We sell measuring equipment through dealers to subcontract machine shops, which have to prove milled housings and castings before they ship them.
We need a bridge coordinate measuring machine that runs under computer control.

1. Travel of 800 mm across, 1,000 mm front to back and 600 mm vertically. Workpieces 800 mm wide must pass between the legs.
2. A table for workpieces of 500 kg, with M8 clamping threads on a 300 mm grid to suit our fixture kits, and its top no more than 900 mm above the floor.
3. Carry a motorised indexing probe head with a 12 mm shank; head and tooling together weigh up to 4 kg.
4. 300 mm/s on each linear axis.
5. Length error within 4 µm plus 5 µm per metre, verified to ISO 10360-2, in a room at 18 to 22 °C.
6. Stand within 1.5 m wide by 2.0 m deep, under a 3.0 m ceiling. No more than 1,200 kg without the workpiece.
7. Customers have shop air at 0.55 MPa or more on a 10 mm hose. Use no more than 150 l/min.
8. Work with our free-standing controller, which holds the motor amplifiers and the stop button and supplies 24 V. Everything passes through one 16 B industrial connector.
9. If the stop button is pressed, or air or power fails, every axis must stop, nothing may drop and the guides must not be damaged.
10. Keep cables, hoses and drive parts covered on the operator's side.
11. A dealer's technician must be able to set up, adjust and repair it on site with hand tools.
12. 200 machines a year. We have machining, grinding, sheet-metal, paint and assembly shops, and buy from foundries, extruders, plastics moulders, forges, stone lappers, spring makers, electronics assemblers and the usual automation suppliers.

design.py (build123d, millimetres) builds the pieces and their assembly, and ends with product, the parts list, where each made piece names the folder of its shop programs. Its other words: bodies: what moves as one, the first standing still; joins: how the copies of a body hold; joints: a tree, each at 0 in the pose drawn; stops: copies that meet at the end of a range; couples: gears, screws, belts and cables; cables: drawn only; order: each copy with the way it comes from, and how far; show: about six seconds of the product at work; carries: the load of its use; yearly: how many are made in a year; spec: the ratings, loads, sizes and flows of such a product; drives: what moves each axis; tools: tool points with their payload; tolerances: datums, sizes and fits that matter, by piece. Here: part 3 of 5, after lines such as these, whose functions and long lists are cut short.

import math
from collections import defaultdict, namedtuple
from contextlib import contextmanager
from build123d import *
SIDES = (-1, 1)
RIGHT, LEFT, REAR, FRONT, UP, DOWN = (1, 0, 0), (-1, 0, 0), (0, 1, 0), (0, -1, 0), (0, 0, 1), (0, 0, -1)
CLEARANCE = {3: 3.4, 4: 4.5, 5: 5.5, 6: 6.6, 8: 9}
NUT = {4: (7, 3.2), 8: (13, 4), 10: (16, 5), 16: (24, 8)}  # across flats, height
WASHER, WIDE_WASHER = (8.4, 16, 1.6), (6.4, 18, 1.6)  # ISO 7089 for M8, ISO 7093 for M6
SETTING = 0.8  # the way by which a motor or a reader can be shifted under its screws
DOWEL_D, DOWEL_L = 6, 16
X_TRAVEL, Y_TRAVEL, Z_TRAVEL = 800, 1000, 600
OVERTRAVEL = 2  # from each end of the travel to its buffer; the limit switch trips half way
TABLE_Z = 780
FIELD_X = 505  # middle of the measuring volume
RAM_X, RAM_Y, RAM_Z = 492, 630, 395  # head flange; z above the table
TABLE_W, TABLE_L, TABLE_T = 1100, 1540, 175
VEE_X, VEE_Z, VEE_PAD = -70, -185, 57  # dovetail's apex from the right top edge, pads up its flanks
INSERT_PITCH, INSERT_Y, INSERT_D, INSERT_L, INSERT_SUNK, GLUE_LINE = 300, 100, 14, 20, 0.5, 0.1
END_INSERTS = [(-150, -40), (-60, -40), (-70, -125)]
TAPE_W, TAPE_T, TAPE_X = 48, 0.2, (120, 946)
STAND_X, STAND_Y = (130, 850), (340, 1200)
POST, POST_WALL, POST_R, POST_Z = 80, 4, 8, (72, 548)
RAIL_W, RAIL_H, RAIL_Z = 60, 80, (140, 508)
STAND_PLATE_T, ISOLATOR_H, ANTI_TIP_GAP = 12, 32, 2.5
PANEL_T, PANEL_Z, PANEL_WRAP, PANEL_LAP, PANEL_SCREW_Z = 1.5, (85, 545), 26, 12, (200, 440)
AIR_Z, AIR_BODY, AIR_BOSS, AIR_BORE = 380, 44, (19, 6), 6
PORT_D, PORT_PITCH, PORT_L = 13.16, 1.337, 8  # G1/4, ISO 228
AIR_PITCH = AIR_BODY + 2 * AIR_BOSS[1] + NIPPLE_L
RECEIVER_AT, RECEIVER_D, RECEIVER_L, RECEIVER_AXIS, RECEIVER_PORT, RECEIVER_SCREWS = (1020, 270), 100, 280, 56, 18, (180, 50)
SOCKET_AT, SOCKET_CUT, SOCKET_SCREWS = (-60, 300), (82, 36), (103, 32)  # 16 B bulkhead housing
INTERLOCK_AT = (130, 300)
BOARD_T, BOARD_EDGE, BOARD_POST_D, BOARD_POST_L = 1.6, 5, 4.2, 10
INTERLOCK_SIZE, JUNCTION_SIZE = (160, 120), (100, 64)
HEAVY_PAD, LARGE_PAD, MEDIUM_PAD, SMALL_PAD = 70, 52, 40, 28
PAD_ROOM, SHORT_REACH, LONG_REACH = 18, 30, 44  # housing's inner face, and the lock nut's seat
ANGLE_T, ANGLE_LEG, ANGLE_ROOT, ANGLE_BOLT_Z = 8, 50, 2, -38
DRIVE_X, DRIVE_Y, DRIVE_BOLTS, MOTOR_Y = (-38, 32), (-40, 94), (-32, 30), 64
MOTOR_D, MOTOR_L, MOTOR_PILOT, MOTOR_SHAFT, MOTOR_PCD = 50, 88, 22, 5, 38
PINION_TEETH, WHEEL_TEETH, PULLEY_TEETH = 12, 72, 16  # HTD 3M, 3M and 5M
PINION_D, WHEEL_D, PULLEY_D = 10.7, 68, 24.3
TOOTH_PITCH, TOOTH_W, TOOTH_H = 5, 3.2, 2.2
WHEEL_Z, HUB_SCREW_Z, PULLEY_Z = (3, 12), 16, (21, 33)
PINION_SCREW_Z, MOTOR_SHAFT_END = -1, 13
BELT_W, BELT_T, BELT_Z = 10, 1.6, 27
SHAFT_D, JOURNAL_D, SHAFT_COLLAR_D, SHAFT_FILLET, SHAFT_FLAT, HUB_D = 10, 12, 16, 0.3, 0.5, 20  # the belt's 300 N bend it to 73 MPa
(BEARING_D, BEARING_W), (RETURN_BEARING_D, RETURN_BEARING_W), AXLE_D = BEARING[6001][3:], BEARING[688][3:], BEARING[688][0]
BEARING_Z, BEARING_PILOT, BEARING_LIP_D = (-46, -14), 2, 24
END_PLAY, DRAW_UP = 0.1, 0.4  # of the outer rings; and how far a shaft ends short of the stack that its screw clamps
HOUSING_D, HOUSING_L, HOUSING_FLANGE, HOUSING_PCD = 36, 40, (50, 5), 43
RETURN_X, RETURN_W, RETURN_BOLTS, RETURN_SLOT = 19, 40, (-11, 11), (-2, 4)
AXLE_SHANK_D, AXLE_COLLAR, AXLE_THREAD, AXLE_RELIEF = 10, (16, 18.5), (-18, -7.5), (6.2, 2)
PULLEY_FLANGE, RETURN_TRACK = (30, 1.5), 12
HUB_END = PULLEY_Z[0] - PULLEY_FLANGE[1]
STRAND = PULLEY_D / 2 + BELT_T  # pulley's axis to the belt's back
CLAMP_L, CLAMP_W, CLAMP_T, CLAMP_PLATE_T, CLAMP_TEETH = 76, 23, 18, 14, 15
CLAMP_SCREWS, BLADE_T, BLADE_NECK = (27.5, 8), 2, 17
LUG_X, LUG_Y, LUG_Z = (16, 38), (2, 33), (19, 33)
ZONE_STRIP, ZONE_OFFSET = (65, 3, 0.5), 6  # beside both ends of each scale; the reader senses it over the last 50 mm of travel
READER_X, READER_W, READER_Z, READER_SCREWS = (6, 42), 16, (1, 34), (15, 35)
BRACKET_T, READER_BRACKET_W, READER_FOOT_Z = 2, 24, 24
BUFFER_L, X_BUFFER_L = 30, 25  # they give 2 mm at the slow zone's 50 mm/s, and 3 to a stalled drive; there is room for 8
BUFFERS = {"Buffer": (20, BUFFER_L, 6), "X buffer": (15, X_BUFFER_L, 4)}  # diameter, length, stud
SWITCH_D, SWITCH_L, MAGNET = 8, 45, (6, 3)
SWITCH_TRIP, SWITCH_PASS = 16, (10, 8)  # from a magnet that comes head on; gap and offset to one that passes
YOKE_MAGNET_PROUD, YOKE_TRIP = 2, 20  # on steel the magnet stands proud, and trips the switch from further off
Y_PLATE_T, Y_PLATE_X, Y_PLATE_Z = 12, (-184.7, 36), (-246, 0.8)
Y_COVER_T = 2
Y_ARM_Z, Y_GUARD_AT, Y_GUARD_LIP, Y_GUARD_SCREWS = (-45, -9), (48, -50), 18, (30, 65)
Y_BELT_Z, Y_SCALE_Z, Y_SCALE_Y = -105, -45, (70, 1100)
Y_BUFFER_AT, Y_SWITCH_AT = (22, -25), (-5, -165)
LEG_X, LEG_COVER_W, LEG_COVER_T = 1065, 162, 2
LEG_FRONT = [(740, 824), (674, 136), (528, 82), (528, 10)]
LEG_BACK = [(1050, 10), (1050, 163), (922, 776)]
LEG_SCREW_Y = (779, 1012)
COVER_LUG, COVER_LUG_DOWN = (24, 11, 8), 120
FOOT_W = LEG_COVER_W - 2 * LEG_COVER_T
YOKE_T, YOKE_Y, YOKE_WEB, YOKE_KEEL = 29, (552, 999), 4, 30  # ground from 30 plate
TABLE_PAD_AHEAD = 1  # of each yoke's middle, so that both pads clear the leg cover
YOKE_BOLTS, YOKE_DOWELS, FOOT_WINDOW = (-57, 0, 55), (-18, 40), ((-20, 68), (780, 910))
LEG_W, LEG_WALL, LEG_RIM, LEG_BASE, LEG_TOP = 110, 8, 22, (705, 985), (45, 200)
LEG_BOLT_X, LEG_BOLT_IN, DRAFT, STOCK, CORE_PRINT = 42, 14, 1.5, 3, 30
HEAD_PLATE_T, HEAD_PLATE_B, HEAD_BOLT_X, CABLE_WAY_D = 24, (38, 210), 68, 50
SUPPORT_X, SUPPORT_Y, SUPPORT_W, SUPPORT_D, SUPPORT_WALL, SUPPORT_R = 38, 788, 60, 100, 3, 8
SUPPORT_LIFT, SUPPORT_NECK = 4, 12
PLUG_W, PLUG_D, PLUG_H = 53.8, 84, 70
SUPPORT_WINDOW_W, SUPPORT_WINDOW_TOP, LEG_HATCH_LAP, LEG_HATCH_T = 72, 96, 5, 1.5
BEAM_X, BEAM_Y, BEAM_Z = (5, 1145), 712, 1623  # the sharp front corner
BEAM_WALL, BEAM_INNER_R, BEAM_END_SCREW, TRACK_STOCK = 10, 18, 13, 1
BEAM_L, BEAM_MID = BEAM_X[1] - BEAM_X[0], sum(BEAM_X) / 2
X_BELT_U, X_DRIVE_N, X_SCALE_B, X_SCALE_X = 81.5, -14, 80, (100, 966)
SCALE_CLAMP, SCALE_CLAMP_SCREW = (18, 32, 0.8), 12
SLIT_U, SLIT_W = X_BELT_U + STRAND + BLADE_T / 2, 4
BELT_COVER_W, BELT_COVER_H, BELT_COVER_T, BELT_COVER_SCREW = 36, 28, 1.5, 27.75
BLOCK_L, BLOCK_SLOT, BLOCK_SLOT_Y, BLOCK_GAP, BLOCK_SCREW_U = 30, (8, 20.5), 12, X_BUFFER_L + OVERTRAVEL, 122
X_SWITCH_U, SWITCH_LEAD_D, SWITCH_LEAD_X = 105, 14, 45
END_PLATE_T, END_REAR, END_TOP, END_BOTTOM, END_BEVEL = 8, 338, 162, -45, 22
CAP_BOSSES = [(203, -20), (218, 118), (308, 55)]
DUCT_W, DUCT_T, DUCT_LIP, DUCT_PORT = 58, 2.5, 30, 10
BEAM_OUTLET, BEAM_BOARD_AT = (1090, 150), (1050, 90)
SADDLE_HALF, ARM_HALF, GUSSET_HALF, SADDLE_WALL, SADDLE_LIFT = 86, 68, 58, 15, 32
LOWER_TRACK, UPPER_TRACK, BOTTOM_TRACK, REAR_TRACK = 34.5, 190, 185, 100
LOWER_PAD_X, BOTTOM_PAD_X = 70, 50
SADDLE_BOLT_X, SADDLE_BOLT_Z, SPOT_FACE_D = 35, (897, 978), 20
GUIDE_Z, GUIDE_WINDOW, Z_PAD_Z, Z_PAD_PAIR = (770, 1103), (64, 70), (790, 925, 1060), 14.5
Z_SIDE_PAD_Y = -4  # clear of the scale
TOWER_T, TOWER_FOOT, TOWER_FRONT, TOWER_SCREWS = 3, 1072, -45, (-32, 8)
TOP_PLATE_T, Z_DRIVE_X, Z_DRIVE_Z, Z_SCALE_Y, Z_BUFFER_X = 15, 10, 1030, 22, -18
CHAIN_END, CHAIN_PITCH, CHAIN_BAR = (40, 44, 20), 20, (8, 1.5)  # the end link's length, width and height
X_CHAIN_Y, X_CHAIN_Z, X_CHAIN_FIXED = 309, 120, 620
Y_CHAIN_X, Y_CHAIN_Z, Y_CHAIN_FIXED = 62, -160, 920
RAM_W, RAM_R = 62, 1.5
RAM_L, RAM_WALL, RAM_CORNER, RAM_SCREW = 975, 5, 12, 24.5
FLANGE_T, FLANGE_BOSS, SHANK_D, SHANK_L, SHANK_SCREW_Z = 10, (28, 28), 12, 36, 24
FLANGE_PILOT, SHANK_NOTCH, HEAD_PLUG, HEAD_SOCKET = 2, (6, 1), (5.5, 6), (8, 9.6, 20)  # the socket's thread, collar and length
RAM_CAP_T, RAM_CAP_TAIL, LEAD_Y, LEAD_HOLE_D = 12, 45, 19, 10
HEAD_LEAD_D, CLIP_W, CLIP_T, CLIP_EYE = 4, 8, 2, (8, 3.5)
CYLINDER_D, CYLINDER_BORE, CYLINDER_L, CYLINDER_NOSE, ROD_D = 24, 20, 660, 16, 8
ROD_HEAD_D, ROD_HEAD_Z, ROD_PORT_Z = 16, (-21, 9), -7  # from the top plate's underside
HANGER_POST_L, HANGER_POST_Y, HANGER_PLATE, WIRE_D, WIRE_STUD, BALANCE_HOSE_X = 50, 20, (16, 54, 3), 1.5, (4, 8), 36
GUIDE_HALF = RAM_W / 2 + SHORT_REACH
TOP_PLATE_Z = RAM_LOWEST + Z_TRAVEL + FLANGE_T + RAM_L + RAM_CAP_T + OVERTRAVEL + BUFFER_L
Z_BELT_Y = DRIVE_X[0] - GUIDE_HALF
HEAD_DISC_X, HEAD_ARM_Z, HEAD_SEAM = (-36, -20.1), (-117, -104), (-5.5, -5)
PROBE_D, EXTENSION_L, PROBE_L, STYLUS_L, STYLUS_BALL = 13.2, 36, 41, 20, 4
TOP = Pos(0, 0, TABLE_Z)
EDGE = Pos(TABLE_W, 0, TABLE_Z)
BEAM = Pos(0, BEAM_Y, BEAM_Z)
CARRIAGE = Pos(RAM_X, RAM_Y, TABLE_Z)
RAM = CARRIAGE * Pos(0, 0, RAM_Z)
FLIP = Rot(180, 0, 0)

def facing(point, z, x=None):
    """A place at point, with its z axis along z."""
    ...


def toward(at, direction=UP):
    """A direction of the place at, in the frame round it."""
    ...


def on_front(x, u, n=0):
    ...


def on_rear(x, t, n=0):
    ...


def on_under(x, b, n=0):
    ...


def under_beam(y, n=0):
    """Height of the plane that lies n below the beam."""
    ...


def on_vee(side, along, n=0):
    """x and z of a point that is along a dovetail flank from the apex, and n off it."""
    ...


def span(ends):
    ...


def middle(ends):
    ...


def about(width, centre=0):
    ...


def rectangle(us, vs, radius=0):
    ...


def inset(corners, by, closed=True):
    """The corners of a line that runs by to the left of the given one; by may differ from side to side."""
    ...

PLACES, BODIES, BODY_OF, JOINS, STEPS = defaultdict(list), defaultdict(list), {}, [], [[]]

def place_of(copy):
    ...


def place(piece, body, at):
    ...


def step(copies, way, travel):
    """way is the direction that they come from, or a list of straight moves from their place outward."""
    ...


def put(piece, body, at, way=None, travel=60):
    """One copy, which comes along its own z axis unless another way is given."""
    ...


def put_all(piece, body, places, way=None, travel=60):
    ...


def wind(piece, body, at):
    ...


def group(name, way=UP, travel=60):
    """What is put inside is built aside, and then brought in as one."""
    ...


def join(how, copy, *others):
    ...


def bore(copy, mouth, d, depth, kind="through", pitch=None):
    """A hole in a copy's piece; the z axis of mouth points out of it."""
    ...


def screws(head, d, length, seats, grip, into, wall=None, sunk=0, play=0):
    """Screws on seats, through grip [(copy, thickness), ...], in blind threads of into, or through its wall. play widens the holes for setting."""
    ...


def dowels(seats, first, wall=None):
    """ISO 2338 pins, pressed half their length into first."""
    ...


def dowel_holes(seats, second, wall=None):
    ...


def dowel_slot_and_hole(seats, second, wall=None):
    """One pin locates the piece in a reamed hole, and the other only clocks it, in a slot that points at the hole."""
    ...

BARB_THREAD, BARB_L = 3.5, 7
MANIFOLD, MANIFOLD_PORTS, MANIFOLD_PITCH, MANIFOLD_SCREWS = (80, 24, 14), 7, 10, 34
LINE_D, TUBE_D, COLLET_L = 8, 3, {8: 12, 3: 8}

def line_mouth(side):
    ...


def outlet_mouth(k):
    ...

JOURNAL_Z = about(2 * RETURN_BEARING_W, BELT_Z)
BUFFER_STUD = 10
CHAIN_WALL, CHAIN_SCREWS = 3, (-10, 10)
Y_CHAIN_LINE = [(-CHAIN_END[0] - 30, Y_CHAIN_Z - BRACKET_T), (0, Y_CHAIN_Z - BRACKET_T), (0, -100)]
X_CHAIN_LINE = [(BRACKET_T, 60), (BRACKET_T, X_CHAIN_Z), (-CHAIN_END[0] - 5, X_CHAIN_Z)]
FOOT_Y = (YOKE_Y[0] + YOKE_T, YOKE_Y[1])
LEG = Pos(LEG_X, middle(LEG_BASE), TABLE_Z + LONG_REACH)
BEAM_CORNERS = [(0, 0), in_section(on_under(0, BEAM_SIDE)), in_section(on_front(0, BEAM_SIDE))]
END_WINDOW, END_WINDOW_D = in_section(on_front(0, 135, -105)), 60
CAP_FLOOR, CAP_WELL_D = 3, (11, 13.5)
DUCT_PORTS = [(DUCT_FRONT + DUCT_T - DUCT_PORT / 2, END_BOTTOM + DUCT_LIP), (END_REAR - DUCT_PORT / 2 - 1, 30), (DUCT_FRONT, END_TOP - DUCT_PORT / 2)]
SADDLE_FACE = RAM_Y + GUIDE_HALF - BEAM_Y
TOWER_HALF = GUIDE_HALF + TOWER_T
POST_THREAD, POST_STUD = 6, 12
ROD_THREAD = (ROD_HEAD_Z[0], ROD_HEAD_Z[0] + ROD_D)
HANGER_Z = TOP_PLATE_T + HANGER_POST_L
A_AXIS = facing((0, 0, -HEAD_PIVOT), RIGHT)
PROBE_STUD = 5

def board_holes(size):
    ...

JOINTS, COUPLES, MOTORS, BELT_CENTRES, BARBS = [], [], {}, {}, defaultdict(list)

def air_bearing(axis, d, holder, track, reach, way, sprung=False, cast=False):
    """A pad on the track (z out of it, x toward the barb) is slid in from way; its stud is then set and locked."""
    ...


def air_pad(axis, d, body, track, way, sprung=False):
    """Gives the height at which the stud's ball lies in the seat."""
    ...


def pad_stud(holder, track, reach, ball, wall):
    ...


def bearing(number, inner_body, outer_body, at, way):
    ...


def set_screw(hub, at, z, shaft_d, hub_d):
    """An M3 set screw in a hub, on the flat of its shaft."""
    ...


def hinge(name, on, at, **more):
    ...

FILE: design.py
def drive_unit(axis, host, at, wall):
    """Motor, 6:1 belt reduction and drive pulley on their bracket. Its screws, like all on bridge and carriage, go in with thread locker."""
    body, shaft_body, motor_body = BODY_OF[host], f"{axis} pulley", f"{axis} motor"
    up, down, motor_at, motor = toward(at), toward(at, DOWN), at * Pos(0, MOTOR_Y, 0), "Brake motor" if axis == "Z" else "Motor"
    with group(f"{axis} drive", toward(at, RIGHT), 30):
        bracket = put("Drive bracket", body, at)
        bore(bracket, at * facing((0, 0, -ANGLE_T), DOWN), BEARING_LIP_D, ANGLE_T + 0.5, "flat")
        bore(bracket, at * facing((0, 0, -ANGLE_T), DOWN), BEARING_D, BEARING_PILOT + END_PLAY, "flat")
        with group(f"{axis} cartridge", down, 45):
            housing = put("Bearing housing", body, at * Pos(0, 0, -ANGLE_T))
            with group(f"{axis} shaft", up, HOUSING_L + 10):
                shaft = put("Drive shaft", shaft_body, at)
                bearing(6001, shaft_body, body, at * Pos(0, 0, BEARING_Z[1]), down)
                put("Inner spacer", shaft_body, at * Pos(0, 0, BEARING_Z[1]) * FLIP)
                put("Outer spacer", body, at * Pos(0, 0, BEARING_Z[1]) * FLIP)
                bearing(6001, shaft_body, body, at * Pos(0, 0, BEARING_Z[0]), down)
                put("Washer", shaft_body, at * facing((0, 0, BEARING_Z[0]), DOWN), travel=15)
                screws("Button", 8, 12, [at * facing((0, 0, BEARING_Z[0] - WASHER[2]), DOWN)], [(None, WASHER[2] + DRAW_UP)], shaft)
        screws("Cap", 3, 12, [at * Rot(0, 0, a) * facing((HOUSING_PCD / 2, 0, -ANGLE_T - HOUSING_FLANGE[1]), DOWN) for a in (0, 120, 240)],
               [(housing, HOUSING_FLANGE[1])], bracket, ANGLE_T)
        with group(f"{axis} motor", down, 35):
            MOTORS[axis] = [place(motor, body, motor_at), place(f"{motor} rotor", motor_body, motor_at)]
            step(MOTORS[axis], down, 35)
            pinion = put("Motor pinion", motor_body, motor_at)
            set_screw(pinion, motor_at, PINION_SCREW_Z, MOTOR_SHAFT, 14)
        screws("Button", 3, 12, [motor_at * Rot(0, 0, a) * Pos(0, MOTOR_PCD / 2, 0) for a in (0, 120, 240)], [(bracket, ANGLE_T)],
               MOTORS[axis][0], play=SETTING)
        wheel = put("Reduction wheel", shaft_body, at)
        set_screw(wheel, at, HUB_SCREW_Z, SHAFT_D, HUB_D)
        belt = wind("Reduction belt", body, at)
        put("Inner flange", shaft_body, at * Pos(0, 0, HUB_END))
        pulley = put("Drive pulley", shaft_body, at * Pos(0, 0, PULLEY_Z[0]))
        bore(pulley, at * Pos(0, 0, PULLEY_Z[1]), SHAFT_D, span(PULLEY_Z), "ream")
        set_screw(pulley, at, BELT_Z, SHAFT_D, PULLEY_D)
        put("Outer flange", shaft_body, at * Pos(0, 0, PULLEY_Z[1]))
        screws("Button", 4, 8, [at * Pos(0, 0, PULLEY_Z[1] + PULLEY_FLANGE[1])], [(None, PULLEY_FLANGE[1] + DRAW_UP)], shaft)
    hinge(shaft_body, body, at)
    hinge(motor_body, body, motor_at)
    COUPLES.append({"follows": motor_body, "drive": shaft_body, "between": [pinion, wheel], "belt": belt})
    return pulley


def return_unit(axis, host, at, wall):
    """The return pulley, whose axle a screw draws along a slot to tension the belt."""
    body, pulley_body = BODY_OF[host], f"{axis} return"
    with group(f"{axis} return", toward(at, RIGHT), 30):
        bracket = put("Return bracket", body, at)
        axle = put("Return axle", body, at)
        bore(bracket, at * facing((RETURN_X, 0, -ANGLE_T / 2), RIGHT), CLEARANCE[4], RETURN_X - RETURN_SLOT[1] - 4)
        screws("Cap", 4, 20, [at * facing((RETURN_X, 0, -ANGLE_T / 2), RIGHT)], [(None, RETURN_X - AXLE_SHANK_D / 2)], axle, AXLE_SHANK_D)
        put("Washer", body, at * facing((0, 0, -ANGLE_T), DOWN), travel=15)
        put("Nut M8", body, at * facing((0, 0, -ANGLE_T - WASHER[2]), DOWN), travel=15)
        with group(f"{axis} return pulley", toward(at), 20):
            pulley = put("Return pulley", pulley_body, at * Pos(0, 0, BELT_Z))
            join("stake", pulley, put("Return flange", pulley_body, at * Pos(0, 0, BELT_Z + RETURN_TRACK / 2), travel=10))
            for z in (JOURNAL_Z[0], BELT_Z):
                join("press", pulley, bearing(688, body, pulley_body, at * Pos(0, 0, z), toward(at))[1])
        screws("Button", 5, 8, [at * Pos(0, 0, JOURNAL_Z[1])], [(None, DRAW_UP)], axle)
    hinge(pulley_body, body, at)
    screws("Cap", 6, 16, [at * facing((ANGLE_T - RETURN_X, y, ANGLE_BOLT_Z), RIGHT) for y in RETURN_BOLTS], [(bracket, ANGLE_T)], host, wall)
    return pulley


def belt_drive(axis, drive, back, slide, at, sense):
    """drive and back: (host, place, its wall) of the two units. The coupling at joins the belt to slide. Gives its clamp."""
    pulley = drive_unit(axis, *drive)
    bolts = [drive[1] * facing((DRIVE_X[0] + ANGLE_T, y, ANGLE_BOLT_Z), RIGHT) for y in DRIVE_BOLTS]
    screws("Cap", 6, 16, bolts, [(f"Drive bracket-{len(MOTORS)}", ANGLE_T)], drive[0], drive[2])
    idler = return_unit(axis, *back)
    a, b = ((unit[1] * Pos(0, 0, BELT_Z)).position for unit in (drive, back))
    BELT_CENTRES[axis] = (b - a).length
    body = BODY_OF[slide]
    belt = wind(f"{axis} belt", BODY_OF[drive[0]], facing((a + b) / 2, tuple(toward(drive[1])), tuple(b - a)))
    with group(f"{axis} coupling", toward(at, RIGHT), 150):  # it is closed loosely round the belt, and slid along it to its seat
        lug = put("Coupling lug", body, at)
        blade = put("Coupling blade", body, at, toward(at, FRONT))
        screws("Button", 4, 10, [at * facing((x, 0, middle(LUG_Z)), FRONT) for x in about(11, middle(LUG_X))], [(blade, BLADE_T)], lug)
        clamp = put("Belt clamp", body, at * Pos(0, -BELT_T, 0), toward(at, FRONT), 4)
        plate = put("Clamp plate", body, at * Pos(0, BLADE_T, 0), toward(at, REAR), 4)
        for side in SIDES * (axis == "X"):
            magnet(plate, at * facing((side * CLAMP_L / 2, X_SWITCH_U - X_BELT_U - STRAND, 0), (side, 0, 0)))
        seats = [at * facing((i * CLAMP_SCREWS[0], BLADE_T + CLAMP_PLATE_T, k * CLAMP_SCREWS[1]), REAR) for i in SIDES for k in SIDES]
        screws("Cap", 3, 25, seats, [(plate, CLAMP_PLATE_T), (blade, BLADE_T)], clamp)
    screws("Button", 4, 30, [at * facing((LUG_X[1], y, middle(LUG_Z)), RIGHT) for y in (18, 28)], [(lug, span(LUG_X))], slide,
           RAM_CAP_T if axis == "Z" else None)
    COUPLES.insert(0, {"follows": f"{axis} pulley", "drive": axis, "ratio": sense * 360 / (PULLEY_TEETH * TOOTH_PITCH),
                       "between": [pulley, clamp], "belt": belt})
    COUPLES.append({"follows": f"{axis} return", "drive": f"{axis} pulley", "between": [idler, pulley], "belt": belt})
    return clamp


def tape_scale(axis, host, at, length, covered=0):
    """A scale that runs along x from at, and the strips that mark its slow zones. covered is what a clamp hides of each end."""
    strips = [at * Pos(x, ZONE_OFFSET, 0) for x in (covered, length - covered - ZONE_STRIP[0])]
    join("glue", host, put(f"{axis} scale", BODY_OF[host], at), *put_all("Zone strip", BODY_OF[host], strips))


def reader_on(bracket, at, way=None):
    reader = put("Reader", BODY_OF[bracket], at, way or toward(at, RIGHT))
    screws("Button", 3, 8, [at * Pos(x, 0, READER_Z[1] + BRACKET_T) for x in READER_SCREWS], [(bracket, BRACKET_T)], reader)
    return at * facing((READER_X[1], 0, 20), RIGHT)


def scale_reader(host, at, way=None):
    """at lies on the scale's face of the guide and on the end face of host; x points away from host."""
    bracket = put("Reader bracket", BODY_OF[host], at)
    screws("Button", 3, 8, [at * facing((BRACKET_T, side * 6.5, READER_FOOT_Z), RIGHT) for side in SIDES], [(bracket, BRACKET_T)], host, play=SETTING)
    return reader_on(bracket, at, way)


def buffer(host, at, wall=None, piece="Buffer"):
    bore(host, at, BUFFERS[piece][2], wall or BUFFER_STUD + 2, "tap through" if wall else "tap")
    return put(piece, BODY_OF[host], at, travel=12)


def magnet(host, at, proud=0):
    """A limit switch's target, bonded in."""
    bore(host, at, MAGNET[0] + GLUE_LINE, MAGNET[1] - proud, "blind")
    join("glue", put("Magnet", BODY_OF[host], at * Pos(0, 0, proud - MAGNET[1]), travel=6), host)


def limit_switch(host, at, wall, reach):
    """Its face stands reach out of host. Gives the place where its lead leaves."""
    bore(host, at, SWITCH_D, wall, "tap through", 1)
    put("Limit switch", BODY_OF[host], at * Pos(0, 0, reach), travel=SWITCH_L - reach + 2)
    put("Switch nut", BODY_OF[host], at, travel=reach + 2)
    if wall < SWITCH_D:
        put("Switch nut", BODY_OF[host], at * Pos(0, 0, -wall) * FLIP, travel=SWITCH_L)
    return at * Pos(0, 0, reach - SWITCH_L) * FLIP


def cable_clip(host, at, wall=None):
    """Gives the point where it grips the lead."""
    screws("Button", 3, 6, [at * Pos(0, 0, CLIP_T)], [(put("Cable clip", BODY_OF[host], at, travel=10), CLIP_T)], host, wall)
    return (at * Pos(CLIP_EYE[0], 0, CLIP_EYE[1])).position


def cable_bush(host, at, d):
    bore(host, at, d, BEAM_WALL + 1, "flat" if d == CABLE_WAY_D else "through")
    join("press", put(f"Cable bush {d}", BODY_OF[host], at, travel=BEAM_WALL + 2), host)


def chain_end(host, at, wall, piece="Chain end"):
    """Bolts on the moving end link of a cable chain, or the chain by its fixed end."""
    end = put(piece, BODY_OF[host], at, travel=5)
    spots = [at * Pos(x, 0, 0) for x in CHAIN_SCREWS]
    for spot in spots:
        bore(end, spot * Pos(0, 0, CHAIN_WALL), CLEARANCE[4], CHAIN_WALL)
        bore(host, spot, CLEARANCE[4], wall)
    put_all("Button screw M4x10", BODY_OF[host], [spot * Pos(0, 0, CHAIN_WALL) for spot in spots], travel=12)
    put_all("Nut M4", BODY_OF[host], [spot * Pos(0, 0, -wall) * FLIP for spot in spots], travel=8)


def manifold(host, at, wall=None, spare=None):
    """spare: the size and mouth of a port that no line takes; its collet grips a plug."""
    copy = put("Manifold", BODY_OF[host], at, travel=10)
    if spare:
        join("press", put(f"Blanking plug {spare[0]}", BODY_OF[host], at * spare[1], travel=COLLET_L[spare[0]] + 2), copy)
    screws("Cap", 4, 20, [at * Pos(side * MANIFOLD_SCREWS, -6.5, MANIFOLD[2]) for side in SIDES], [(copy, MANIFOLD[2])], host, wall)
    return at

def board_on(sheet, piece, size, at, thickness):
    """A board on clinched posts; at is on the sheet's far face, with z through the sheet."""
    body, spots = BODY_OF[sheet], [at * Pos(x, y, 0) for x, y in board_holes(size)]
    for spot in spots:
        bore(sheet, spot * FLIP, BOARD_POST_D, thickness)
    join("press", sheet, *put_all("Board post", body, spots, toward(at, DOWN), 15))
    put(piece, body, at * Pos(0, 0, BOARD_POST_L))
    put_all("Button screw M3x6", body, [spot * Pos(0, 0, BOARD_POST_L + BOARD_T) for spot in spots], travel=10)
    return at * Pos(0, 0, BOARD_POST_L + BOARD_T)


def cover_posts(length, host, seats, through=None, wall=None):
    for seat in seats:
        if through:
            bore(through, seat, CLEARANCE[POST_THREAD], TOWER_T)
        bore(host, seat * Pos(0, 0, -TOWER_T * bool(through)), POST_THREAD, wall or POST_STUD + 2, "tap through" if wall else "tap")
    return put_all(f"Cover post {length}", BODY_OF[host], seats, travel=15)


def screw_to_posts(cover, thickness, posts, length):
    for post in posts:
        screws("Button", POST_THREAD, 10, [place_of(post) * Pos(0, 0, length + thickness)], [(cover, thickness)], post)


# ---- Assembly: stand

posts = put_all("Stand post", "table", [Pos(x, y, POST_Z[0]) * Rot(0, 0, turn) for x, y, turn in (
    (STAND_X[0], STAND_Y[0], 0), (STAND_X[1], STAND_Y[0], 90), (STAND_X[1], STAND_Y[1], 180), (STAND_X[0], STAND_Y[1], 270))])
for z in RAIL_Z:
    for y, way, ends in ((STAND_Y[0], FRONT, posts[:2]), (STAND_Y[1], REAR, posts[2:])):
        rail = put("Cross rail", "table", facing((middle(STAND_X), y, z), RIGHT), way, 100)
        bore(rail, facing((middle(STAND_X), y, z - RAIL_H / 2), DOWN), 6, POST_WALL)  # vent
        join("weld", rail, *ends)
    for x, way, ends in ((STAND_X[1], RIGHT, posts[1:3]), (STAND_X[0], LEFT, posts[::3])):
        rail = put("Long rail", "table", facing((x, middle(STAND_Y), z), REAR), way, 100)
        bore(rail, Pos(x, middle(STAND_Y), z + RAIL_H / 2), 18, POST_WALL)  # vent, and room for an isolator's stud
        join("weld", rail, *ends)
CORNERS = [tuple(place_of(post).position)[:2] for post in posts]
SUPPORTS = [*CORNERS[1:3], (STAND_X[0], middle(STAND_Y))]
for host, at in [*((post, facing((*xy, z), way)) for post, xy in zip(posts, CORNERS) for z, way in zip(POST_Z, (DOWN, UP))),
                 (rail, Pos(*SUPPORTS[2], POST_Z[1]))]:
    plate = put("Stand plate", "table", at, travel=20)
    bore(plate, at * Pos(0, 0, STAND_PLATE_T), 16, STAND_PLATE_T, "tap through")
    join("weld", plate, host)  # MAG fillet welds, as on the rails
STAND_TOP, STONE_Z = POST_Z[1] + STAND_PLATE_T, TABLE_Z - TABLE_T
for piece, spots, z, nut_z, way in (("Levelling foot", CORNERS, 0, POST_Z[0] - STAND_PLATE_T - NUT[16][1], DOWN),
                                    ("Isolator", SUPPORTS, STONE_Z - ISOLATOR_H, STAND_TOP, UP),
                                    ("Anti-tip bolt", CORNERS[::3], STONE_Z - ANTI_TIP_GAP - 10, STAND_TOP, UP)):
    for k, xy in enumerate(spots, 1):
        with group(f"{piece} {k}", way, 45):
            put(piece, "table", Pos(*xy, z))
            put("Nut M16", "table", Pos(*xy, nut_z), -Vector(way))


def panel_screws(panel, ends, way):
    for post in ends:
        seats = [facing(Vector(*tuple(place_of(post).position)[:2], z) + Vector(way) * (POST / 2 + PANEL_T), way) for z in PANEL_SCREW_Z]
        screws("Button", 4, 6, seats, [(panel, PANEL_T)], post, POST_WALL)


AIR_LINE = ["Air filter", "Air filter", "Air regulator", "Pressure switch", "Air valve", "Pressure switch"]
AIR_PLACES = [facing((STAND_X[1] + POST / 2 + PANEL_T, STAND_Y[0] + 150 + k * AIR_PITCH, AIR_Z), RIGHT) for k in range(len(AIR_LINE))]
RECEIVER = facing((STAND_X[1] + POST / 2 + PANEL_T, *RECEIVER_AT), RIGHT)


def air_port(k, side):
    return AIR_PLACES[k] * facing((side * (AIR_BODY / 2 + AIR_BOSS[1]), 0, AIR_BODY / 2), (side, 0, 0))


with group("air unit", RIGHT):
    panel, modules = put("Air panel", "table", Pos(STAND_X[1] + POST / 2, middle(STAND_Y), PANEL_Z[0])), []
    with group("air modules", RIGHT):  # screwed together with thread sealant
        for k, piece in enumerate(AIR_LINE):
            modules.append(put(piece, "table", AIR_PLACES[k], REAR, 12))
            for side in SIDES:
                bore(modules[k], air_port(k, side), PORT_D, PORT_L + 2, "tap", PORT_PITCH)
            put("Double nipple" if k < len(AIR_LINE) - 1 else "Check valve", "table", air_port(k, 1), travel=12)
        put("Inlet fitting", "table", air_port(0, -1), travel=12)
    for module, at in zip(modules, AIR_PLACES):
        screws("Button", 4, 8, [at * facing((side * 14, 0, -PANEL_T), DOWN) for side in SIDES], [(panel, PANEL_T)], module, play=SETTING)
    seats = [RECEIVER * facing((x, y, -PANEL_T), DOWN) for x, y, _ in rectangle(*map(about, RECEIVER_SCREWS))]
    screws("Button", 4, 8, seats, [(panel, PANEL_T)], put("Air receiver", "table", RECEIVER))
panel_screws(panel, posts[1:3], RIGHT)
panel_screws(put("Side panel", "table", Pos(STAND_X[0] - POST / 2, middle(STAND_Y), PANEL_Z[0]) * Rot(0, 0, 180), LEFT), posts[::3], LEFT)
panel_screws(put("Front panel", "table", Pos(middle(STAND_X), STAND_Y[0] - POST / 2 - PANEL_T, PANEL_Z[0]), FRONT), posts[:2], FRONT)
BACK = Pos(middle(STAND_X), STAND_Y[1] + POST / 2 + PANEL_T, 0)
SOCKET = BACK * facing((SOCKET_AT[0], 0, SOCKET_AT[1]), REAR)
with group("rear panel", REAR):
    panel = put("Rear panel", "table", BACK * Pos(0, -PANEL_T, PANEL_Z[0]))
    seats = [SOCKET * facing((i * SOCKET_SCREWS[0] / 2, k * SOCKET_SCREWS[1] / 2, -PANEL_T), DOWN) for i in SIDES for k in SIDES]
    screws("Button", 4, 6, seats, [(panel, PANEL_T)], put("Controller socket", "table", SOCKET), 5)
    INTERLOCK = board_on(panel, "Interlock board", INTERLOCK_SIZE, BACK * facing((INTERLOCK_AT[0], 0, INTERLOCK_AT[1]), FRONT), PANEL_T)
panel_screws(panel, posts[2:], REAR)

# ---- Assembly: table

table = put("Table", "table", EDGE)
join("rests", table, "Isolator-1", "Isolator-2", "Isolator-3")


def inserts(mouths):
    copies = put_all("Table insert", "table", [mouth * Pos(0, 0, -INSERT_SUNK) for mouth in mouths], travel=30)
    for copy, mouth in zip(copies, mouths):
        bore(table, mouth, INSERT_D + GLUE_LINE, INSERT_L + INSERT_SUNK, "flat")
        bore(copy, place_of(copy), 8, INSERT_L, "tap through")
        join("glue", copy, table)
    return copies


inserts([TOP * Pos(FIELD_X + i * INSERT_PITCH / 2, INSERT_Y + k * INSERT_PITCH / 2, 0) for k in range(9) for i in range(-2, 3) if (i + k) % 2 == 0])
join("glue", table, *put_all("Edge tape", "table", [TOP * Pos(x, 0, 0) * Rot(0, 0, 90) for x in TAPE_X]))
tape_scale("Y", table, EDGE * facing((0, Y_SCALE_Y[0], Y_SCALE_Z), RIGHT), span(Y_SCALE_Y))

# ---- Assembly: drive foot and leg

FOOT = TOP * Pos(LEG_X, 0, 0)
FOOT_MID, FOOT_T, SINK = middle((PAD_ROOM, LONG_REACH)), LONG_REACH - PAD_ROOM, 9
with group("drive leg", FRONT, 1100):
    foot = put("Foot plate", "bridge", FOOT * Pos(0, FOOT_Y[0], PAD_ROOM))
    rows = (LEG_BASE[0] + LEG_BOLT_IN, LEG_BASE[1] - LEG_BOLT_IN)
    pins = [FOOT * Pos(0, y, LONG_REACH) for y in rows]
    dowels(pins, foot)
    leg = put("Drive leg", "bridge", LEG)
    dowel_slot_and_hole(pins, leg)
    screws("Cap", 8, 30, [FOOT * facing((side * LEG_BOLT_X, y, PAD_ROOM + SINK), DOWN) for side in SIDES for y in rows],
           [(foot, FOOT_T - SINK)], leg, sunk=SINK)
    head_plate = put("Head plate", "bridge", on_under(LEG_X, middle(HEAD_PLATE_B)), toward(on_under(0, 0), DOWN))
    seats = [on_under(LEG_X + side * LEG_BOLT_X, b, SINK) * FLIP for side in SIDES for b in (LEG_TOP[0] + LEG_BOLT_IN + 3, LEG_TOP[1] - LEG_BOLT_IN)]
    screws("Cap", 8, 30, seats, [(head_plate, HEAD_PLATE_T - SINK)], leg, sunk=SINK)
    BEAM_PINS = [on_under(LEG_X + side * HEAD_BOLT_X, middle(HEAD_PLATE_B) + side * 36) * FLIP for side in SIDES]
    dowels(BEAM_PINS, head_plate)
    yokes = []
    for y, joint, way in zip(YOKE_Y, FOOT_Y, (FRONT, REAR)):
        pins, face = [FOOT * facing((x, joint, FOOT_MID), way) for x in YOKE_DOWELS], joint + way[1] * YOKE_T
        dowels(pins, foot)
        yokes.append(put("Yoke", "bridge", EDGE * Pos(0, y, 0), way))
        dowel_holes(pins, yokes[-1], YOKE_T)
        magnet(yokes[-1], EDGE * facing((Y_SWITCH_AT[0], face, Y_SWITCH_AT[1]), way), YOKE_MAGNET_PROUD)
        screws("Cap", 8, 45, [FOOT * facing((x, face, FOOT_MID), way) for x in YOKE_BOLTS], [(None, YOKE_T)], foot)
    for x in YOKE_BOLTS:
        bore(yokes[0], FOOT * facing((x, YOKE_Y[0], FOOT_MID), FRONT), CLEARANCE[8], YOKE_T)
    bore(yokes[0], EDGE * facing((VEE_X, YOKE_Y[0], VEE_Z - YOKE_KEEL / 2), FRONT), CLEARANCE[6], YOKE_T)  # holds the hook down for milling
    Y_READER = scale_reader(yokes[0], EDGE * facing((0, FOOT_Y[0], Y_SCALE_Z), RIGHT))
    bracket = put("Y chain bracket", "bridge", EDGE * Pos(0, YOKE_Y[1], 0), FRONT)
    screws("Button", 4, 8, [EDGE * facing((25, YOKE_Y[1] - BRACKET_T, z), FRONT) for z in (-110, -130)], [(bracket, BRACKET_T)], yokes[1])
    Y_CHAIN_MOVING = YOKE_Y[1] + Y_CHAIN_LINE[0][0] + CHAIN_END[0] / 2
    chain_end(bracket, EDGE * Pos(Y_CHAIN_X, Y_CHAIN_MOVING, Y_CHAIN_Z) * Rot(0, 0, 90), BRACKET_T)
    Y_MANIFOLD = manifold(foot, FOOT * Pos(0, 660, LONG_REACH) * Rot(0, 0, 180))
for yoke, y, way in zip(yokes, YOKE_Y, (FRONT, REAR)):
    inward, y = tuple(-Vector(way)), y + YOKE_T / 2
    air_bearing("Y", HEAVY_PAD, yoke, EDGE * facing((VEE_X, y - TABLE_PAD_AHEAD, 0), UP, inward), LONG_REACH, way)
    for side in (1, -1):
        x, z = on_vee(side, VEE_PAD)
        air_bearing("Y", LARGE_PAD, yoke, EDGE * facing((x, y, z), (side, 0, -1), inward), LONG_REACH, way, sprung=side < 0)

# ---- Assembly: beam and support leg

SUPPORT = TOP * Pos(SUPPORT_X, SUPPORT_Y, 0)
PLUG_X = SUPPORT_X + (SUPPORT_W - 2 * SUPPORT_WALL - PLUG_W) / 2  # the screws draw both plugs to the leg's inner wall
SUPPORT_PAD = TOP * facing((PLUG_X, SUPPORT_Y, 0), UP, REAR)
support_ball = air_pad("Y", LARGE_PAD, "bridge", SUPPORT_PAD, UP)
with group("beam", [toward(on_under(0, 0), DOWN) * 10, (0, 0, 60)]):
    beam = put("Beam", "bridge", BEAM * Pos(BEAM_X[0], 0, 0))
    dowel_slot_and_hole(BEAM_PINS, beam, BEAM_WALL)
    bore(beam, on_under(LEG_X, middle(HEAD_PLATE_B)), CABLE_WAY_D, BEAM_WALL + 1, "flat")
    cable_bush(beam, on_rear(*BEAM_OUTLET), CABLE_WAY_D)
    tape_scale("X", beam, on_under(X_SCALE_X[0], X_SCALE_B), span(X_SCALE_X), SCALE_CLAMP[0])
    for x in about(span(X_SCALE_X) - SCALE_CLAMP[0], middle(X_SCALE_X)):
        seats = [on_under(x, X_SCALE_B + side * SCALE_CLAMP_SCREW, SCALE_CLAMP[2]) for side in SIDES]
        screws("Button", 3, 6, seats, [(put("Scale clamp", "bridge", on_under(x, X_SCALE_B)), SCALE_CLAMP[2])], beam, BEAM_WALL)
    support_head = put("Support head", "bridge", Pos(PLUG_X, SUPPORT_Y, under_beam(SUPPORT_Y)), DOWN)
    screws("Cap", 6, 80, [on_under(PLUG_X + side * 10, b, PLUG_H) for side in SIDES for b in (62, 108)], [(support_head, PLUG_H)], beam, BEAM_WALL)
    support = put("Support leg", "bridge", SUPPORT * Pos(0, 0, SUPPORT_LIFT), DOWN)
    seats = [facing((SUPPORT_X + SUPPORT_W / 2, y, under_beam(y, n)), RIGHT) for y in about(64, SUPPORT_Y) for n in (SUPPORT_NECK + 11, PLUG_H - 9)]
    screws("Button", 6, 10, seats, [(support, SUPPORT_WALL)], support_head)
    with group("support shoe", DOWN, 70):
        shoe = put("Support shoe", "bridge", TOP * Pos(PLUG_X, SUPPORT_Y, PAD_ROOM))
        pad_stud(shoe, SUPPORT_PAD, LONG_REACH, support_ball, FOOT_T)
    join("glue", shoe, support)  # epoxy on both sides; the two dowels carry the bridge's end in shear
    pins = [SUPPORT * facing((SUPPORT_W / 2, y, FOOT_MID), RIGHT) for y in about(26)]
    for pin in pins:
        bore(support, pin, DOWEL_D, SUPPORT_WALL, "ream")
        bore(shoe, pin * Pos(0, 0, -SUPPORT_WALL), DOWEL_D, DOWEL_L - SUPPORT_WALL + 1, "dowel")
    join("press", shoe, *put_all("Dowel", "bridge", [pin * Pos(0, 0, -DOWEL_L) for pin in pins], travel=DOWEL_L + 2))
seats = [on_under(LEG_X + side * HEAD_BOLT_X, middle(HEAD_PLATE_B) + k * 70, HEAD_PLATE_T) for side in SIDES for k in (-1, 0, 1)]
screws("Cap", 6, 35, seats, [(head_plate, HEAD_PLATE_T)], beam, BEAM_WALL)
# The beam is levelled by the support leg's stud, and the hatch is then shut
hatch = put("Leg hatch", "bridge", SUPPORT * facing((SUPPORT_W / 2, 0, 0), RIGHT))
screws("Button", 5, 12, [SUPPORT * facing((SUPPORT_W / 2 + LEG_HATCH_T, y, FOOT_MID), RIGHT) for y in about(56)],
       [(hatch, LEG_HATCH_T), (support, SUPPORT_WALL)], shoe)

# ---- Assembly: carriage

saddle = put("Saddle", "carriage", BEAM * Pos(RAM_X, 0, 0), LEFT, 620)
for side, way in zip(SIDES, (LEFT, RIGHT)):
    air_bearing("X", MEDIUM_PAD, saddle, on_front(RAM_X + side * LOWER_PAD_X, LOWER_TRACK), LONG_REACH, way, cast=True)
    air_bearing("X", MEDIUM_PAD, saddle, on_under(RAM_X + side * BOTTOM_PAD_X, BOTTOM_TRACK) * Rot(0, 0, -90), SHORT_REACH, way, cast=True)
air_bearing("X", LARGE_PAD, saddle, on_front(RAM_X, UPPER_TRACK), LONG_REACH, RIGHT, cast=True)
air_bearing("X", HEAVY_PAD, saddle, on_rear(RAM_X, REAR_TRACK), SHORT_REACH, RIGHT, sprung=True, cast=True)

GUIDE_WALL = SHORT_REACH - PAD_ROOM
Z_BUFFER_AT = (Z_BUFFER_X, GUIDE_WALL / 2 - GUIDE_HALF)
pins = [CARRIAGE * facing((side * SADDLE_BOLT_X, GUIDE_HALF, middle(SADDLE_BOLT_Z)), FRONT) for side in SIDES]
dowels(pins, saddle)
with group("ram guide", FRONT, 130):
    guide = put("Ram guide", "carriage", CARRIAGE * Pos(0, 0, GUIDE_Z[0]))
    dowel_slot_and_hole(pins, guide, GUIDE_WALL)
    arm = put("Reader arm", "carriage", BEAM * Pos(RAM_X, 0, 0), REAR)
    screws("Button", 4, 8, [BEAM * facing((RAM_X + x, SADDLE_FACE + BRACKET_T, -6), REAR) for x in about(20, middle(READER_X))], [(arm, BRACKET_T)],
           guide, GUIDE_WALL, play=SETTING)
    X_READER = reader_on(arm, on_under(RAM_X, X_SCALE_B))
    z_buffers = [buffer(guide, CARRIAGE * Pos(*Z_BUFFER_AT, GUIDE_Z[1]))]
seats = [CARRIAGE * facing((side * SADDLE_BOLT_X, GUIDE_HALF - GUIDE_WALL, z), FRONT) for side in SIDES for z in SADDLE_BOLT_Z]
screws("Cap", 6, 25, seats, [(guide, GUIDE_WALL)], saddle)
for seat in seats:  # the key reaches them through the front wall
    bore(guide, seat * Pos(0, 0, 2 * GUIDE_HALF - GUIDE_WALL), 14, GUIDE_WALL)

# ---- Assembly: ram

RAM_TOP = RAM * Pos(0, 0, FLANGE_T + RAM_L)
RAM_CORNERS = [(i * RAM_SCREW, k * RAM_SCREW) for i in SIDES for k in SIDES]
Z_SCALE_L = Z_TRAVEL + 25
with group("ram", UP, 760):
    ram = put("Ram", "ram", RAM * Pos(0, 0, FLANGE_T))
    tape_scale("Z", ram, RAM_TOP * facing((RAM_W / 2, Z_SCALE_Y, 0), RIGHT, DOWN), Z_SCALE_L)
    with group("counterbalance", UP, CYLINDER_L + 10):
        ram_cap = put("Ram cap", "ram", RAM_TOP)
        bore(ram_cap, RAM_TOP * Pos(0, 0, RAM_CAP_T), CYLINDER_NOSE, RAM_CAP_T, "tap through", 1.5)
        bore(ram_cap, RAM_TOP * Pos(0, LEAD_Y, RAM_CAP_T), LEAD_HOLE_D, RAM_CAP_T)
        magnet(ram_cap, RAM_TOP * facing((0, RAM_CAP_TAIL, RAM_CAP_T / 2), REAR))
        RAM_CLIP = cable_clip(ram_cap, RAM_TOP * facing((-RAM_W / 2, -12, RAM_CAP_T / 2), LEFT, FRONT))
        step([place("Cylinder barrel", "ram", RAM_TOP), place("Cylinder rod", "carriage", CARRIAGE * Pos(0, 0, TOP_PLATE_Z))], DOWN, 450)
    screws("Cap", 4, 20, [RAM_TOP * Pos(x, y, RAM_CAP_T) for x, y in RAM_CORNERS], [(ram_cap, RAM_CAP_T)], ram)
    with group("head flange", DOWN):
        flange = put("Head flange", "ram", RAM)
        bore(flange, RAM * FLIP, SHANK_D, FLANGE_T + FLANGE_BOSS[1], "ream")
        bore(flange, RAM * facing((0, LEAD_Y, 0), DOWN), HEAD_SOCKET[0], FLANGE_T + FLANGE_PILOT, "tap through", 1)
        put("Head socket", "ram", RAM * Pos(0, LEAD_Y, 0), travel=40)
    screws("Cap", 4, 16, [RAM * facing((x, y, 4.5), DOWN) for x, y in RAM_CORNERS], [(flange, FLANGE_T - 4.5)], ram, sunk=4.5)
low, mid, high = Z_PAD_Z
for face, x, z, sprung in ((FRONT, 0, mid, True), (RIGHT, 0, mid, True), (REAR, -Z_PAD_PAIR, low, False), (REAR, Z_PAD_PAIR, low, False),
                           (LEFT, 0, low, False), (REAR, 0, high, False), (LEFT, 0, high, False)):
    track = CARRIAGE * facing(Vector(face) * RAM_W / 2 + Vector(x, Z_SIDE_PAD_Y * abs(face[0]), z), face, UP if z == low else DOWN)
    air_bearing("Z", SMALL_PAD if x else MEDIUM_PAD, guide, track, SHORT_REACH, UP if z == high else DOWN, sprung)
X_MANIFOLD = manifold(guide, CARRIAGE * facing((GUIDE_HALF, 30, 990), RIGHT, DOWN), GUIDE_WALL, (TUBE_D, outlet_mouth(4)))
Z_MANIFOLD = manifold(guide, CARRIAGE * facing((-GUIDE_HALF, 0, 935), LEFT, REAR), GUIDE_WALL, (LINE_D, line_mouth(1)))

# ---- Assembly: tower

TOWER_TOP = CARRIAGE * Pos(0, 0, TOP_PLATE_Z)
TOWER_SCREW_Z = (middle((TOWER_FOOT, GUIDE_Z[1])), TOP_PLATE_Z + TOP_PLATE_T / 2)


def tower_screws(host, z, wall=None):
    for side, way in zip(SIDES, (LEFT, RIGHT)):
        screws("Button", 5, 10, [CARRIAGE * facing((side * TOWER_HALF, y, z), way) for y in TOWER_SCREWS], [(tower, TOWER_T)], host, wall)


with group("tower", REAR, 120):
    tower = put("Tower", "carriage", CARRIAGE * Pos(0, 0, TOWER_FOOT))
    Z_SWITCHES = [limit_switch(tower, CARRIAGE * facing((0, GUIDE_HALF, z), FRONT), TOWER_T, GUIDE_HALF - RAM_CAP_TAIL - SWITCH_PASS[0])
                  for z in about(Z_TRAVEL + OVERTRAVEL + 2 * SWITCH_PASS[1], middle((GUIDE_Z[1], TOP_PLATE_Z)))]
    TOWER_CLIP = cable_clip(tower, CARRIAGE * facing((-GUIDE_HALF, 14, 1600), RIGHT), TOWER_T)
    TOWER_BOARD = board_on(tower, "Junction board", JUNCTION_SIZE, CARRIAGE * facing((0, GUIDE_HALF, 1230), REAR, LEFT), TOWER_T)
tower_screws(guide, TOWER_SCREW_Z[0], GUIDE_WALL)
Z_READER = scale_reader(guide, CARRIAGE * facing((RAM_W / 2, Z_SCALE_Y, GUIDE_Z[1]), RIGHT, UP), [(0, -25, 0), (60, 0, 0)])
ROD_PORT = TOWER_TOP * facing((ROD_HEAD_D / 2, 0, ROD_PORT_Z), RIGHT)
with group("rod head", UP, 15):  # its threads are sealed and locked
    rod_head, underside = put("Rod head", "carriage", TOWER_TOP), TOWER_TOP * Pos(0, 0, ROD_HEAD_Z[0]) * FLIP
    bore(rod_head, underside, ROD_D, span(ROD_THREAD), "tap")
    bore(rod_head, underside, 4, ROD_PORT_Z - ROD_HEAD_Z[0] + 2.5, "blind")
    bore(rod_head, ROD_PORT, 5, BARB_THREAD + 2, "tap")
    bore(rod_head, TOWER_TOP * Pos(0, 0, ROD_HEAD_Z[1]), *WIRE_STUD, "tap")
    put("Rod barb", "carriage", ROD_PORT, travel=10)
    put("Balance wire", "carriage", TOWER_TOP, travel=10)
    put("Nut M4", "carriage", TOWER_TOP * Pos(0, 0, HANGER_Z - NUT[4][1]), travel=15)
with group("top plate", UP, 90):
    top_plate = put("Top plate", "carriage", TOWER_TOP)
    bore(top_plate, TOWER_TOP * Pos(0, 0, TOP_PLATE_T), ROD_HEAD_D + 8, TOP_PLATE_T + 0.5, "flat")
    bore(top_plate, TOWER_TOP * Pos(BALANCE_HOSE_X, 0, TOP_PLATE_T), 9, TOP_PLATE_T)
    z_buffers.append(buffer(top_plate, TOWER_TOP * facing((*Z_BUFFER_AT, 0), DOWN), TOP_PLATE_T))
tower_screws(top_plate, TOWER_SCREW_Z[1])
hanger_posts = cover_posts(HANGER_POST_L, top_plate, [TOWER_TOP * Pos(0, side * HANGER_POST_Y, TOP_PLATE_T) for side in SIDES], wall=TOP_PLATE_T)
hanger = put("Hanger plate", "carriage", TOWER_TOP * Pos(0, 0, HANGER_Z), travel=15)
screw_to_posts(hanger, HANGER_PLATE[2], hanger_posts, HANGER_POST_L)
seat = TOWER_TOP * Pos(0, 0, HANGER_Z + HANGER_PLATE[2])
bore(hanger, seat, CLEARANCE[WIRE_STUD[0]], HANGER_PLATE[2])
put("Nut M4", "carriage", seat, travel=10)

# ---- Assembly: end plates, chain duct and drives

y_plates, y_buffers, Y_SWITCHES = [], [], []
for y, way in ((0, FRONT), (TABLE_L, REAR)):
    mouths = [EDGE * facing((x, y, z), way) for x, z in END_INSERTS]
    inserts(mouths)
    with group(f"Y end {len(y_plates) + 1}", way):
        plate = put("Y end plate", "table", EDGE * Pos(0, y - Y_PLATE_T * (way == FRONT), 0))
        inner = lambda spot: EDGE * facing((spot[0], y, spot[1]), tuple(-Vector(way)))
        y_buffers.append(buffer(plate, inner(Y_BUFFER_AT), Y_PLATE_T))
        Y_SWITCHES.append(limit_switch(plate, inner(Y_SWITCH_AT), Y_PLATE_T, BUFFER_L + OVERTRAVEL / 2 - YOKE_TRIP))
    seats = [mouth * Pos(0, 0, Y_PLATE_T) for mouth in mouths]
    for seat in seats:
        bore(plate, seat, CLEARANCE[8], Y_PLATE_T)
    put_all("Cap screw M8x30", "table", seats, travel=35)
    y_plates.append(plate)

x_plates = []
for x, way in zip(BEAM_X, (LEFT, RIGHT)):
    x_plates.append(put("Beam end plate", "bridge", BEAM * Pos(x - END_PLATE_T * (way == LEFT), 0, 0), way))
    seats = [BEAM * facing((x + way[0] * END_PLATE_T, *yz), way) for yz in inset(BEAM_CORNERS, BEAM_END_SCREW)]
    screws("Cap", 6, 20, seats, [(x_plates[-1], END_PLATE_T)], beam)
with group("X chain bracket", RIGHT, 20):
    bracket = put("X chain bracket", "carriage", BEAM * Pos(RAM_X + ARM_HALF, 0, 0))
    X_CHAIN_MOVING = RAM_X + ARM_HALF + X_CHAIN_LINE[-1][0] + CHAIN_END[0] / 2
    chain_end(bracket, BEAM * Pos(X_CHAIN_MOVING, X_CHAIN_Y, X_CHAIN_Z), BRACKET_T)
seats = [facing(on_rear(RAM_X + ARM_HALF + BRACKET_T, t, PAD_ROOM - 1 + SADDLE_WALL / 2).position, RIGHT) for t in (82, 110)]
screws("Button", 4, 8, seats, [(bracket, BRACKET_T)], saddle)
with group("chain duct", REAR, 80):
    duct = put("Chain duct", "bridge", BEAM * Pos(BEAM_X[0], 0, 0))
    chain_end(duct, BEAM * Pos(X_CHAIN_FIXED, X_CHAIN_Y, END_BOTTOM + DUCT_T) * Rot(0, 0, 180), DUCT_T, "X chain")
    BEAM_BOARD = board_on(duct, "Junction board", JUNCTION_SIZE, BEAM * facing((BEAM_BOARD_AT[0], END_REAR, BEAM_BOARD_AT[1]), FRONT), DUCT_T)
for plate, x, way in zip(x_plates, BEAM_X, (LEFT, RIGHT)):
    screws("Cap", 4, 16, [BEAM * facing((x + way[0] * END_PLATE_T, *yz), way) for yz in DUCT_PORTS], [(plate, END_PLATE_T)], duct)
BALANCE = BEAM * facing((BEAM_X[0] - END_PLATE_T, *END_WINDOW), LEFT)
regulator = put("Balance regulator", "bridge", BALANCE)
screws("Button", 4, 10, [BALANCE * Pos(0, side * (END_WINDOW_D / 2 + 7), 4) for side in SIDES], [(regulator, 4)], x_plates[0], END_PLATE_T)

belt_drive("Y", (y_plates[1], EDGE * facing((Y_PLATE_X[1], TABLE_L + Y_PLATE_T - DRIVE_X[0], Y_BELT_Z), RIGHT, REAR), Y_PLATE_T),
           (y_plates[0], EDGE * facing((Y_PLATE_X[1], -Y_PLATE_T - RETURN_X, Y_BELT_Z), RIGHT, FRONT), Y_PLATE_T),
           yokes[1], EDGE * facing((Y_PLATE_X[1] + BELT_Z, YOKE_Y[1] + LUG_X[0], Y_BELT_Z + STRAND), LEFT, FRONT), -1)
x_clamp = belt_drive("X", (x_plates[1], on_front(BEAM_X[1] + END_PLATE_T - DRIVE_X[0], X_BELT_U, X_DRIVE_N), END_PLATE_T),
                     (x_plates[0], on_front(BEAM_X[0] - END_PLATE_T - RETURN_X, X_BELT_U, X_DRIVE_N) * Rot(0, 0, 180), END_PLATE_T),
                     saddle, on_front(RAM_X + SADDLE_HALF - LUG_X[0], X_BELT_U + STRAND, X_DRIVE_N + BELT_Z), -1)
belt_drive("Z", (guide, CARRIAGE * facing((Z_DRIVE_X, Z_BELT_Y, Z_DRIVE_Z), RIGHT, FRONT), GUIDE_WALL),
           (top_plate, TOWER_TOP * facing((Z_DRIVE_X, Z_BELT_Y, TOP_PLATE_T + RETURN_X), RIGHT, UP), TOP_PLATE_T),
           ram_cap, RAM_TOP * facing((Z_DRIVE_X + BELT_Z, Z_BELT_Y + STRAND, RAM_CAP_T - LUG_X[0]), LEFT, UP), 1)

BLOCK_X = about(X_TRAVEL + CLAMP_L + 2 * BLOCK_GAP + BLOCK_L, FIELD_X + SADDLE_HALF - LUG_X[0])
switch_blocks, x_buffers, X_SWITCHES = [], [], []
for x, way in zip(BLOCK_X, (RIGHT, LEFT)):
    cable_bush(beam, on_front(x - way[0] * SWITCH_LEAD_X, X_SWITCH_U), SWITCH_LEAD_D)
    with group(f"X switch {len(switch_blocks) + 1}", toward(on_front(0, 0)), 35):
        holder = put("Switch block", "bridge", on_front(x, X_BELT_U))
        mouth = lambda u: on_front(x + way[0] * BLOCK_L / 2, u, X_DRIVE_N + BELT_Z) * facing((0, 0, 0), way)
        X_SWITCHES.append(limit_switch(holder, mouth(X_SWITCH_U), BLOCK_L, BLOCK_GAP - OVERTRAVEL / 2 - SWITCH_TRIP))
        # between the strands it stops the belt's clamp, so that a stalled drive doesn't twist the carriage on its pads
        x_buffers.append(buffer(holder, mouth(X_BELT_U), piece="X buffer"))
    seats = [on_front(x + side * 9, BLOCK_SCREW_U, 21) for side in SIDES]
    screws("Cap", 4, 30, seats, [(holder, 21)], beam, BEAM_WALL, BELT_COVER_H - BELT_COVER_T - 21)
    switch_blocks.append(holder)

# ---- Assembly: head

step([place("Head body", "ram", RAM), place("Head B rotor", "B", RAM), place("Head A rotor", "A", RAM)], DOWN, SHANK_L + 5)
bore(ram, RAM * facing((RAM_W / 2, 0, SHANK_SCREW_Z), RIGHT), 7, RAM_WALL)
bore(flange, RAM * facing((FLANGE_BOSS[0] / 2, 0, SHANK_SCREW_Z), RIGHT), 5, (FLANGE_BOSS[0] - SHANK_D) / 2, "tap through")
put("Set screw M5x8", "ram", RAM * facing((SHANK_D / 2 - SHANK_NOTCH[1] + 8, 0, SHANK_SCREW_Z), RIGHT), travel=30)
holder, TIP = "Head A rotor-1", RAM * Pos(0, 0, HEAD_ARM_Z[0])
for piece, thread, depth, length in (("Probe extension", 8, PROBE_STUD + 2, EXTENSION_L), ("Probe", 8, PROBE_STUD + 2, PROBE_L),
                                     ("Stylus", 2, 4, STYLUS_L)):
    bore(holder, TIP * FLIP, thread, depth, "tap")
    holder, TIP = put(piece, "A", TIP, DOWN, 10), TIP * Pos(0, 0, -length)
hinge("B", "ram", RAM, range=[-180, 180])

hinge("A", "B", RAM * A_AXIS * FLIP, range=[0, 105])

# ---- Assembly: covers

for turn in (0, 180):
    at = on_front(BEAM_MID, SLIT_U) * Rot(0, 0, turn)
    cover = put("Belt cover", "bridge", at, LEFT, BEAM_L + 60)
    for holder, x in zip(switch_blocks, BLOCK_X):
        seat = on_front(x, SLIT_U + (-1 if turn else 1) * BELT_COVER_SCREW, BELT_COVER_H)
        screws("Button", 3, 6, [seat], [(cover, BELT_COVER_T)], holder, BELT_COVER_H - BELT_COVER_T - BLOCK_SLOT[1] if turn else None)
for piece, plate, x, way in zip(("Left beam cap", "Right beam cap"), x_plates, BEAM_X, (LEFT, RIGHT)):
    cap = put(piece, "bridge", BEAM * Pos(x, 0, 0), way, 100)
    screws("Button", 4, 10, [BEAM * facing((x + way[0] * (END_PLATE_T + CAP_FLOOR), *yz), way) for yz in CAP_BOSSES], [(cap, CAP_FLOOR)],
           plate, END_PLATE_T)


def leg_cover_screws(sheet, way):
    for host, y in zip((foot, yokes[1]), LEG_SCREW_Y):
        screws("Button", 4, 8, [FOOT * facing((way[0] * LEG_COVER_W / 2, y, FOOT_MID), way)], [(sheet, LEG_COVER_T)], host)


with group("leg cover", LEFT, 170):
    sheet = put("Leg cover side", "bridge", FOOT * Pos(-LEG_COVER_W / 2, 0, 0))
    lugs = []
    for piece, line in (("Leg cover front", LEG_FRONT), ("Leg cover back", LEG_BACK)):
        wall = put(piece, "bridge", FOOT, RIGHT)
        top, below = (Vector(FOOT_W / 2, *point) for point in sorted(inset(line, LEG_COVER_T + COVER_LUG[1] / 2, False), key=lambda p: -p[1])[:2])
        lugs.append(put("Leg cover lug", "bridge", FOOT * facing(top, RIGHT, tuple(below - top)) * Pos(COVER_LUG_DOWN, 0, 0)))
        join("weld", wall, sheet, lugs[-1])  # TIG, ground flush
leg_cover_screws(sheet, LEFT)
sheet = put("Leg cover lid", "bridge", FOOT * Pos(FOOT_W / 2, 0, 0), RIGHT)
leg_cover_screws(sheet, RIGHT)
for lug in lugs:
    screws("Button", 4, 8, [place_of(lug) * Pos(0, 0, LEG_COVER_T)], [(sheet, LEG_COVER_T)], lug, COVER_LUG[2])
screws("Button", 4, 8, [facing(on_under(LEG_X + LEG_COVER_W / 2, b, 18).position, RIGHT) for b in (75, 177)], [(sheet, LEG_COVER_T)], head_plate)

for plate, y, turn, side in zip(y_plates, (0, TABLE_L), (0, 180), SIDES):
    guard = put("Y pulley guard", "table", EDGE * Pos(0, y, Y_ARM_Z[1] + PANEL_T / 2) * Rot(turn, 0, 0), UP)
    screws("Button", 4, 8, [EDGE * Pos(x, y + side * Y_PLATE_T / 2, Y_ARM_Z[1] + PANEL_T) for x in Y_GUARD_SCREWS], [(guard, PANEL_T)], plate)
with group("Y cover", RIGHT, 280):
    y_cover = put("Y cover", "table", EDGE)
    join("weld", put("Y belt guard", "table", EDGE, LEFT), y_cover)  # spot welds
    chain_end(y_cover, EDGE * Pos(Y_CHAIN_X, Y_CHAIN_FIXED, Y_PLATE_Z[0]) * Rot(0, 0, 90), Y_COVER_T, "Y chain")
